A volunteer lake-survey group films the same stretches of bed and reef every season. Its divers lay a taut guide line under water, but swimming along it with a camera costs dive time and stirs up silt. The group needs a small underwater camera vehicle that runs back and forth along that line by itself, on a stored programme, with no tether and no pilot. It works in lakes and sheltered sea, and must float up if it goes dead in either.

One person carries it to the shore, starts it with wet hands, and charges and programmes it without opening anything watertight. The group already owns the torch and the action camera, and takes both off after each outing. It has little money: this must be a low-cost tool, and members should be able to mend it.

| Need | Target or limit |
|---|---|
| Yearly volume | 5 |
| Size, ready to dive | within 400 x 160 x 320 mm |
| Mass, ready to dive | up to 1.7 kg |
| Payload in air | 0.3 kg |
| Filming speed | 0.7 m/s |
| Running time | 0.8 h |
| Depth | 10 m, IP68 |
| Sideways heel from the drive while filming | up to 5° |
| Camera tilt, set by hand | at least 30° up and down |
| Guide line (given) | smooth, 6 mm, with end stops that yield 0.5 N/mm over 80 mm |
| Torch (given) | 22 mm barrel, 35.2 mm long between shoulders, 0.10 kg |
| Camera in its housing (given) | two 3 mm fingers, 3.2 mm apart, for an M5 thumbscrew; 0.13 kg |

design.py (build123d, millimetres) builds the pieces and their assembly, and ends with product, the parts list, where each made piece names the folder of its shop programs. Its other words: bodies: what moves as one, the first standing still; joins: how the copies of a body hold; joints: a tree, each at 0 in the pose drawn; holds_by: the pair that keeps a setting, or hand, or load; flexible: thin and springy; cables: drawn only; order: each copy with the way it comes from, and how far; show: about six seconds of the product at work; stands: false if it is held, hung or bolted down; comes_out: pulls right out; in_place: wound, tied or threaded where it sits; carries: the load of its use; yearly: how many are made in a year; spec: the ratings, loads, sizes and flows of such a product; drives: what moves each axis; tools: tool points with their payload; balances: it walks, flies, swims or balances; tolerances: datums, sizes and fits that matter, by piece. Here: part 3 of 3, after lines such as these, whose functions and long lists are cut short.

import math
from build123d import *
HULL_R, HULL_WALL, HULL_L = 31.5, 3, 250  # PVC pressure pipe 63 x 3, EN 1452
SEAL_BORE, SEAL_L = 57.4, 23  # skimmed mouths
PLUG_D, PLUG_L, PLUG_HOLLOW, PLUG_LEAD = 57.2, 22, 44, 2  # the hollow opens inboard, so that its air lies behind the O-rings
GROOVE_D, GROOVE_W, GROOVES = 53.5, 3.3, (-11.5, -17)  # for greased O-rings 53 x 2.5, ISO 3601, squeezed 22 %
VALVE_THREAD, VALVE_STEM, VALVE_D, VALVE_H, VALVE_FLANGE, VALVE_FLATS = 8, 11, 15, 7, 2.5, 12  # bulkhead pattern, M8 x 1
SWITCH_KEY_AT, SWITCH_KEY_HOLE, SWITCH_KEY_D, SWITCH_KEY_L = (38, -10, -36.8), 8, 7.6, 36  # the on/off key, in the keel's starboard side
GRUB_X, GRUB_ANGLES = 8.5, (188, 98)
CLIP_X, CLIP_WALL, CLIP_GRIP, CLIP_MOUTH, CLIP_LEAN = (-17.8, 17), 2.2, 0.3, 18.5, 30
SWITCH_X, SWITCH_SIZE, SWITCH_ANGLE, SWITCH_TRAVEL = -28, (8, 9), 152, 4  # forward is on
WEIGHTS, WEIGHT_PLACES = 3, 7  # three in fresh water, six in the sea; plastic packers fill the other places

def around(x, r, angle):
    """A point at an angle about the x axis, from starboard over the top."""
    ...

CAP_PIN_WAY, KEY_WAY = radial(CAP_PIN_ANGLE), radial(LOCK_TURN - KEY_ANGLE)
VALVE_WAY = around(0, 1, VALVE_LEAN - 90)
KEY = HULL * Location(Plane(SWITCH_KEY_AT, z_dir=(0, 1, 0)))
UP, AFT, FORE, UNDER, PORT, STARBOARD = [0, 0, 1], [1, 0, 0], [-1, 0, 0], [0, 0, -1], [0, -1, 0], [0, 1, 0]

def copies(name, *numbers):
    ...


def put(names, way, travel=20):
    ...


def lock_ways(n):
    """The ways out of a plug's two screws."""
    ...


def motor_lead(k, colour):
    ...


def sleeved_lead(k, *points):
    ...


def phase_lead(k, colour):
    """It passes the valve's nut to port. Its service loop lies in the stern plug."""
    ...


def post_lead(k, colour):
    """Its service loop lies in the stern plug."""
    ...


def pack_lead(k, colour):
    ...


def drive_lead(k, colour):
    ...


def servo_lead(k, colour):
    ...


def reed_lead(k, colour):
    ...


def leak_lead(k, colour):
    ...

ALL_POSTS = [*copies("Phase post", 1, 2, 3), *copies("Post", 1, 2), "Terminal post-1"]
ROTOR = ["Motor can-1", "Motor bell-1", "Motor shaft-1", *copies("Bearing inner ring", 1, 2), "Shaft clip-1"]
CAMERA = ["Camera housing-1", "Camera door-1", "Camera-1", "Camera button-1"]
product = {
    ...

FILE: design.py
    "joins": [
        *[[f"Cap-{n}", f"End plug-{n}", "glue"] for n in (1, 2)],
        ["Key stopper-1", "Switch key-1", "press"],
        *[[post, host, "glue"] for k, post in enumerate(ALL_POSTS) for host in ("Hull tube-1", f"Lower end-{1 + k // 3}")],  # potted in epoxy through wall and fairing; at the stern it fills the wells too
        # The sleeves are stretched on, and drawn at their fitted size
        *[[f"Post sleeve-{n}", f"Post-{n}", "press"] for n in (1, 2)],
        *[[f"Phase sleeve-{n}", f"Phase post-{n}", "press"] for n in (1, 2, 3)],
        *[[f"Well seal-{n}", "Lower end-1", "glue"] for n in (1, 2, 3)],
        *[[end, "Hull tube-1", "glue"] for end in copies("Upper end", 1, 2) + copies("Lower end", 1, 2)],
        *[[f"Loop-{n}", f"Upper end-{n}", "glue"] for n in (1, 2)],
        ["Disc lid-1", "Upper middle-1", "glue"],
        *[[f"Insert-{n}", host, "press"] for n, host in enumerate([*copies("Upper end", 1, 2), *copies("Lower end", 1, 2), "Ballast box-1", *["Tray-1"] * 6,
                                                                   *copies("End plug", 1, 1, 2, 2)], 1)],  # knurled and melted in
        ["Bearing outer ring-1", "Motor base-1", "press"],
        ["Bearing outer ring-2", "Motor base-1", "glue"],  # medium-strength retaining compound, with activator; the seat's shoulder takes the thrust
        *[[f"Bearing inner ring-{n}", "Motor shaft-1", "press"] for n in (1, 2)],
        ["Shaft clip-1", "Motor shaft-1", "snap"],
        ["Lead tie-1", "Thruster frame-1", "tie"],
        ["Torch-1", "Torch clip-1", "snap"],
        *[[f"{kind} nut-1", "Camera bracket-1", "press"] for kind in ("Pivot", "Tripod")],
        *[[cell, "Cell holder-1", "snap"] for cell in copies("Cell", 1, 2, 3)],
        ["Protection board-1", "Cell holder-1", "solder"],
        *[[part, "Tray-1", "glue"] for part in ("Speed controller-1", "Reed switch-1", "Leak probe-1")],  # foam tape or a dab of silicone, which peel off
        *[[f"{kind} socket-{n}", "Control board-1", "solder"] for kind in ("Power", "Three-pin", "Two-pin") for n in (1, 2)],
        # The plugs hold by their sprung contacts and pull out by hand
        ["Phase plug-1", "Speed controller-1", "press"],
        *[[f"Bullet plug-{n}", f"Phase post-{n}", "press"] for n in (1, 2, 3)],
        *[[f"{kind} plug-{n}", f"{kind} socket-{n}", "press"] for kind in ("Power", "Three-pin", "Two-pin") for n in (1, 2)],
    ],
    # Pack rail: three cells, 11.1 V 3 Ah, through the protection board and the pack leads to J1; 15 A fuse; 14 A peak.
    # Drive rail: 11.1 V 14 A from the transistor switch, by J2 and the drive leads, to the speed controller.
    # Logic rail: 5 V 20 mA from the board's regulator, fed through J4 and the reed switch, for the microcontroller, the current amplifier and the leak probe.
    # Motor: speed controller, phase plug, phase leads, bow posts, bullet plugs, sleeved leads (18 AWG), splices, the motor's own leads (20 AWG, in water); 14 A. No brake, no encoder.
    # Speed command: J3 and the two servo leads. Leak probe: J5 and its two leads. Torch and camera run on their own cells.
    # On and off: the key's magnet closes the reed switch, which feeds the regulator, the pack's voltage divider and one of two transistors in series in the switch's gate drive.
    # With the key out the transistor switch is open whatever the microcontroller does, and the logic rail is dead: the serial line is cut off from it. Charging needs no key.
    # With the key pushed in the motor beeps, and one run follows after a delay; the next needs the key drawn and pushed in again.
    # Stern posts (J6): a one-wire serial line, which with the key in takes the run's programme, answers with the pack's voltage and holds the start off; common; charge at 12.8 V 1 A, behind a
    # resettable fuse and a diode. The shore lead is one block with two bullet plugs and a fork for the knob, so it fits one way only; it pulls the line up through 4.7 k,
    # and is put on and taken off with the key out. All three posts are dead in water.
    "cables": [
        *[motor_lead(k, colour) for k, colour in enumerate(("red", "white", "black"))],
        sleeved_lead(0, ((-55.5, -14.5, -49.5), (-1, 0.3, -0.3)), ((-76.5, -2, -60), (-1, 0.3, 0))),
        sleeved_lead(1, ((-51.5, -11.5, -48), (-1, 0.5, -0.8)), ((-68.5, -1, -60.5), (-1, 0.2, 0.1))),
        sleeved_lead(2, ((-48, -13, -42.5), (-1, 0.8, -0.6)), ((-59, 1, -60), (-1, 0, -0.2))),
        *[phase_lead(k, colour) for k, colour in enumerate(("black", "white", "red"))],
        *[post_lead(k, colour) for k, colour in enumerate(("blue", "black", "red"))],
        *[pack_lead(k, colour) for k, colour in enumerate(("red", "black"))],
        *[drive_lead(k, colour) for k, colour in enumerate(("black", "red"))],
        *[servo_lead(k, colour) for k, colour in enumerate(("white", "black"))],
        *[lead(k, colour) for lead in (reed_lead, leak_lead) for k, colour in enumerate(("grey", "black"))],
    ],
    "order": [
        put("Hull tube-1", UP),
        put(ALL_POSTS, UNDER),  # their leads are soldered on first, away from the PVC, and drawn through the holes
        # The valve is held with its flats fore and aft, and its nut is drawn to 1 N m through the bow's mouth
        {"group": "valve", "steps": [put("Relief valve-1", VALVE_WAY), put("Valve ring-1", -VALVE_WAY)]},
        put("@valve", VALVE_WAY),
        *[{"put": [name], "path": [list(-VALVE_WAY * VALVE_STEM), [-HULL_L / 2, 0, 0]]} for name in ("Valve saddle-1", "Valve nut-1")],
        # The middle sections space the end sections while the glue sets. A loop is pushed 3 mm too deep for its nuts to be run on, drawn back until they seat, and potted.
        *[step for n in (1, 2) for step in (
            {"group": f"upper end {n}", "steps": [put(f"Upper end-{n}", UP), put(f"Insert-{n}", UP), put(f"Loop-{n}", UP), put(copies("Loop nut", 2 * n - 1, 2 * n), UNDER)]},
            put(f"@upper end {n}", UP),
            {"group": f"lower end {n}", "steps": [put(f"Lower end-{n}", UNDER), put(f"Insert-{n + 2}", UNDER)]}, put(f"@lower end {n}", UNDER, 30))],
        put([*copies("Post sleeve", 1, 2), "Post knob-1"], UNDER),
        put("Upper middle-1", UP),
        put("Disc lid-1", UP),
        put(copies("Upper lap screw", 1, 2), UP),
        {"group": "thruster", "steps": [
            put("Thruster frame-1", UP),
            put(copies("Lock nut", 1, 2), UNDER, 8),
            put(copies("Lock nut", 3, 4), UP, 8),
            # The motor comes whole, and is opened once to fit the stainless bearings
            # No press bears on the balls: the rear bearing goes onto the bare rotor by its inner ring, the front one into the base by its outer ring.
            # The shaft is then pressed through the front inner ring, which stands on a tube, while the rear bearing slides into its seat.
            {"group": "rotor", "steps": [put(ROTOR[:3], AFT), put(["Bearing inner ring-2", "Bearing outer ring-2"], FORE, 30)]},
            {"group": "motor", "steps": [put(["Motor base-1", "Motor stator-1"], AFT), put(["Bearing outer ring-1", "Bearing inner ring-1"], FORE),
                                         put("@rotor", AFT, 40), put("Shaft clip-1", UP, 10), put("Propeller adapter-1", AFT),
                                         *[put(f"Set screw-{n}", around(0, 1, angle), 10) for n, angle in enumerate(GRUB_ANGLES, 1)]]},
            put("@motor", AFT, 90),  # its leads, spliced and plugged at the bench, go through the pod's window first
            put(copies("Motor screw", 1, 2, 3, 4), FORE, 30),
            put("Spinner-1", AFT, 60),
            put("Propeller-1", AFT, 30),
            put("Propeller washer-1", AFT),
            put("Propeller nut-1", AFT),
            put("Lower middle-1", UP),
            put(copies("Keel bolt", 1, 2), UP, 30)]},
        put("@thruster", VALVE_WAY, 30),  # the keel's pocket goes over the valve's flats
        put(copies("Pan screw", 1, 2), UNDER),
        put(copies("Lead splice", 1, 2, 3), PORT),
        put(copies("Bullet plug", 1, 2, 3), UNDER),
        put(copies("Phase sleeve", 1, 2, 3), UNDER),  # greased inside, and slid up from the leads until they meet the posts' shoulders
        {"put": copies("Well seal", 1, 2, 3), "in_place": "poured"},  # it sticks to brass and fairing but not to the sleeve, which can be drawn out of it with the plug
        {"put": ["Lead tie-1"], "in_place": "tied"},
        {"group": "board", "steps": [put("Control board-1", UP), put([f"{kind} socket-{n}" for kind in ("Power", "Three-pin", "Two-pin") for n in (1, 2)], UP)]},
        {"group": "tray", "steps": [
            put("Tray-1", UP),
            put(copies("Insert", *range(6, 12)), UP),
            put("Reed switch-1", UNDER),
            put("Leak probe-1", UP),
            put("Speed controller-1", UP),
            {"group": "holder", "steps": [put("Cell holder-1", UP), put("Protection board-1", AFT)]},
            put("@holder", UP, 50),
            put(copies("Short screw", 1, 2), UP),
            put("@board", UP, 30),
            put(copies("Short screw", 3, 4, 5, 6), UP),
            put(["Three-pin plug-1", *copies("Two-pin plug", 1, 2)], UP),
            put(copies("Power plug", 1, 2), FORE, 10),
            put("Cell-1", PORT, 30), put("Cell-2", STARBOARD, 30), put("Cell-3", UP, 30),
            # The hull's two harnesses reach 50 mm out of the stern: they are plugged in the open, before the tray is pushed home
            put("Phase plug-1", AFT), put("Three-pin plug-2", UP)]},
        *[{"group": f"closure {n}", "steps": [put(f"End plug-{n}", way), *[put(f"Insert-{2 * n + 10 + k}", out, 10) for k, out in enumerate(lock_ways(n))],
                                              put(copies("O-ring", 2 * n - 1, 2 * n), [-side, 0, 0]), put(f"Cap-{n}", way, 50),
                                              put(f"Cap pin-{n}", [0, side * CAP_PIN_WAY.Y, -CAP_PIN_WAY.X], 10)]} for n, way, side in ((1, FORE, -1), (2, AFT, 1))],
        # The tray is turned until its peg drops into the bow plug. The stern plug has no key to find, and takes up the service loops. The valve's plug is out meanwhile.
        put("@closure 1", FORE, 40),
        *[put(f"Plug screw-{1 + k}", out) for k, out in enumerate(lock_ways(1))],
        put("@tray", AFT, 250),
        put("@closure 2", AFT, 40),
        *[put(f"Plug screw-{3 + k}", out) for k, out in enumerate(lock_ways(2))],
        {"group": "ballast", "steps": [put("Ballast box-1", UP), put("Insert-5", UP), *[put(weight, FORE, 40) for weight in copies("Ballast weight", *range(1, WEIGHTS + 1))],
                                       *[put(packer, FORE, 40) for packer in copies("Ballast packer", *range(1, WEIGHT_PLACES - WEIGHTS + 1))],
                                       put("Ballast spacer-1", UNDER, 30)]},
        {"group": "payload", "steps": [
            put("Rail-1", UP),
            put(copies("Strip", 1, 2), UNDER),
            put(copies("Strip screw", 1, 2), UP, 30),
            put(copies("Lock nut", 5, 6), UNDER),
            put("Cross dowel-1", PORT, 40),
            put("@ballast", UNDER),
            put("Ballast bolt-1", UNDER, 50),
            put("Dowel screw-1", AFT),
            put("Box screw-1", UP),
            put("Trim weight-1", STARBOARD),
            put("Trim bolt-1", STARBOARD, 60),
            put("Torch clip-1", UP),
            put(copies("Washer", 1, 2), UP),
            put(copies("Pan screw", 3, 4), UP)]},
        put("@payload", UNDER),
        put(copies("Rail bolt", 1, 2), UNDER, 40),
        {"group": "bracket", "steps": [put("Camera bracket-1", UNDER), put("Tripod nut-1", UNDER), put("Pivot nut-1", PORT)]},
        put("@bracket", UNDER),
        put("Camera screw-1", UP, 30),
        put(CAMERA, UNDER),
        put("Thumbscrew-1", STARBOARD, 40),
        put(["Torch-1", "Torch lens-1", "Torch switch-1", "Torch switch stop-1"], around(0, 1, CLIP_LEAN - 90), 18),
        {"group": "key", "steps": [put("Switch key-1", STARBOARD), put("Key magnet-1", STARBOARD, 35), put("Key stopper-1", STARBOARD, 25), put("Key ring-1", PORT)]},
        put("@key", STARBOARD, 35),
    ],
    "show": [
        {"move": {"camera tilt": -15, "torch switch": SWITCH_TRAVEL, "key": 16}, "seconds": 0.7},
        {"move": {"camera tilt": 0, "torch switch": 0, "key": 0}, "light": True, "seconds": 0.7},
        {"move": {"propeller": 1800}, "seconds": 2.6, "steady": True},
        {"move": {"propeller": 360}, "seconds": 2, "steady": True},
    ],
    "carries": [{"on": ["Rail-1"], "newtons": 10}],
    # The three diameters that set the squeeze of the hull's O-rings
    "tolerances": {
        "Hull tube": {"features": [{"at": [side * (HULL_L / 2 + GROOVES[1]), SEAL_BORE / 2, 0], "size": "JS8"} for side in (-1, 1)]},
        "End plug": {"features": [{"at": [0, d / 2, z], "size": "js8"} for d, z in ((PLUG_D, sum(GROOVES) / 2), *((GROOVE_D, z) for z in GROOVES))]},
    },
    # With its prints solid it weighs 1,440 g and displaces 1,470, so that a dead vehicle rises. It floats level, its centre of mass 26 mm under that of buoyancy;
    # the propeller heels it 4 degrees while it films, and 16 at the rated torque.
    "spec": {"grams": 1440,  # an estimate: 2 % under the mass of the water that it displaces
             "volts": 11.1, "watts": 40, "ip": 68, "run_hours": 0.8,
             "loads": [{"on": "Loop-1", "newtons": 15, "way": UP}, {"on": "Loop-1", "newtons": 25, "way": AFT}, {"on": "Propeller-1", "newtons": 25, "way": FORE}, {"joint": "propeller", "newton_metres": 0.2},
                       {"on": "Switch key-1", "newtons": 50, "way": AFT, "at": list((KEY * Pos(0, 0, SWITCH_KEY_L)).position)}]},
}
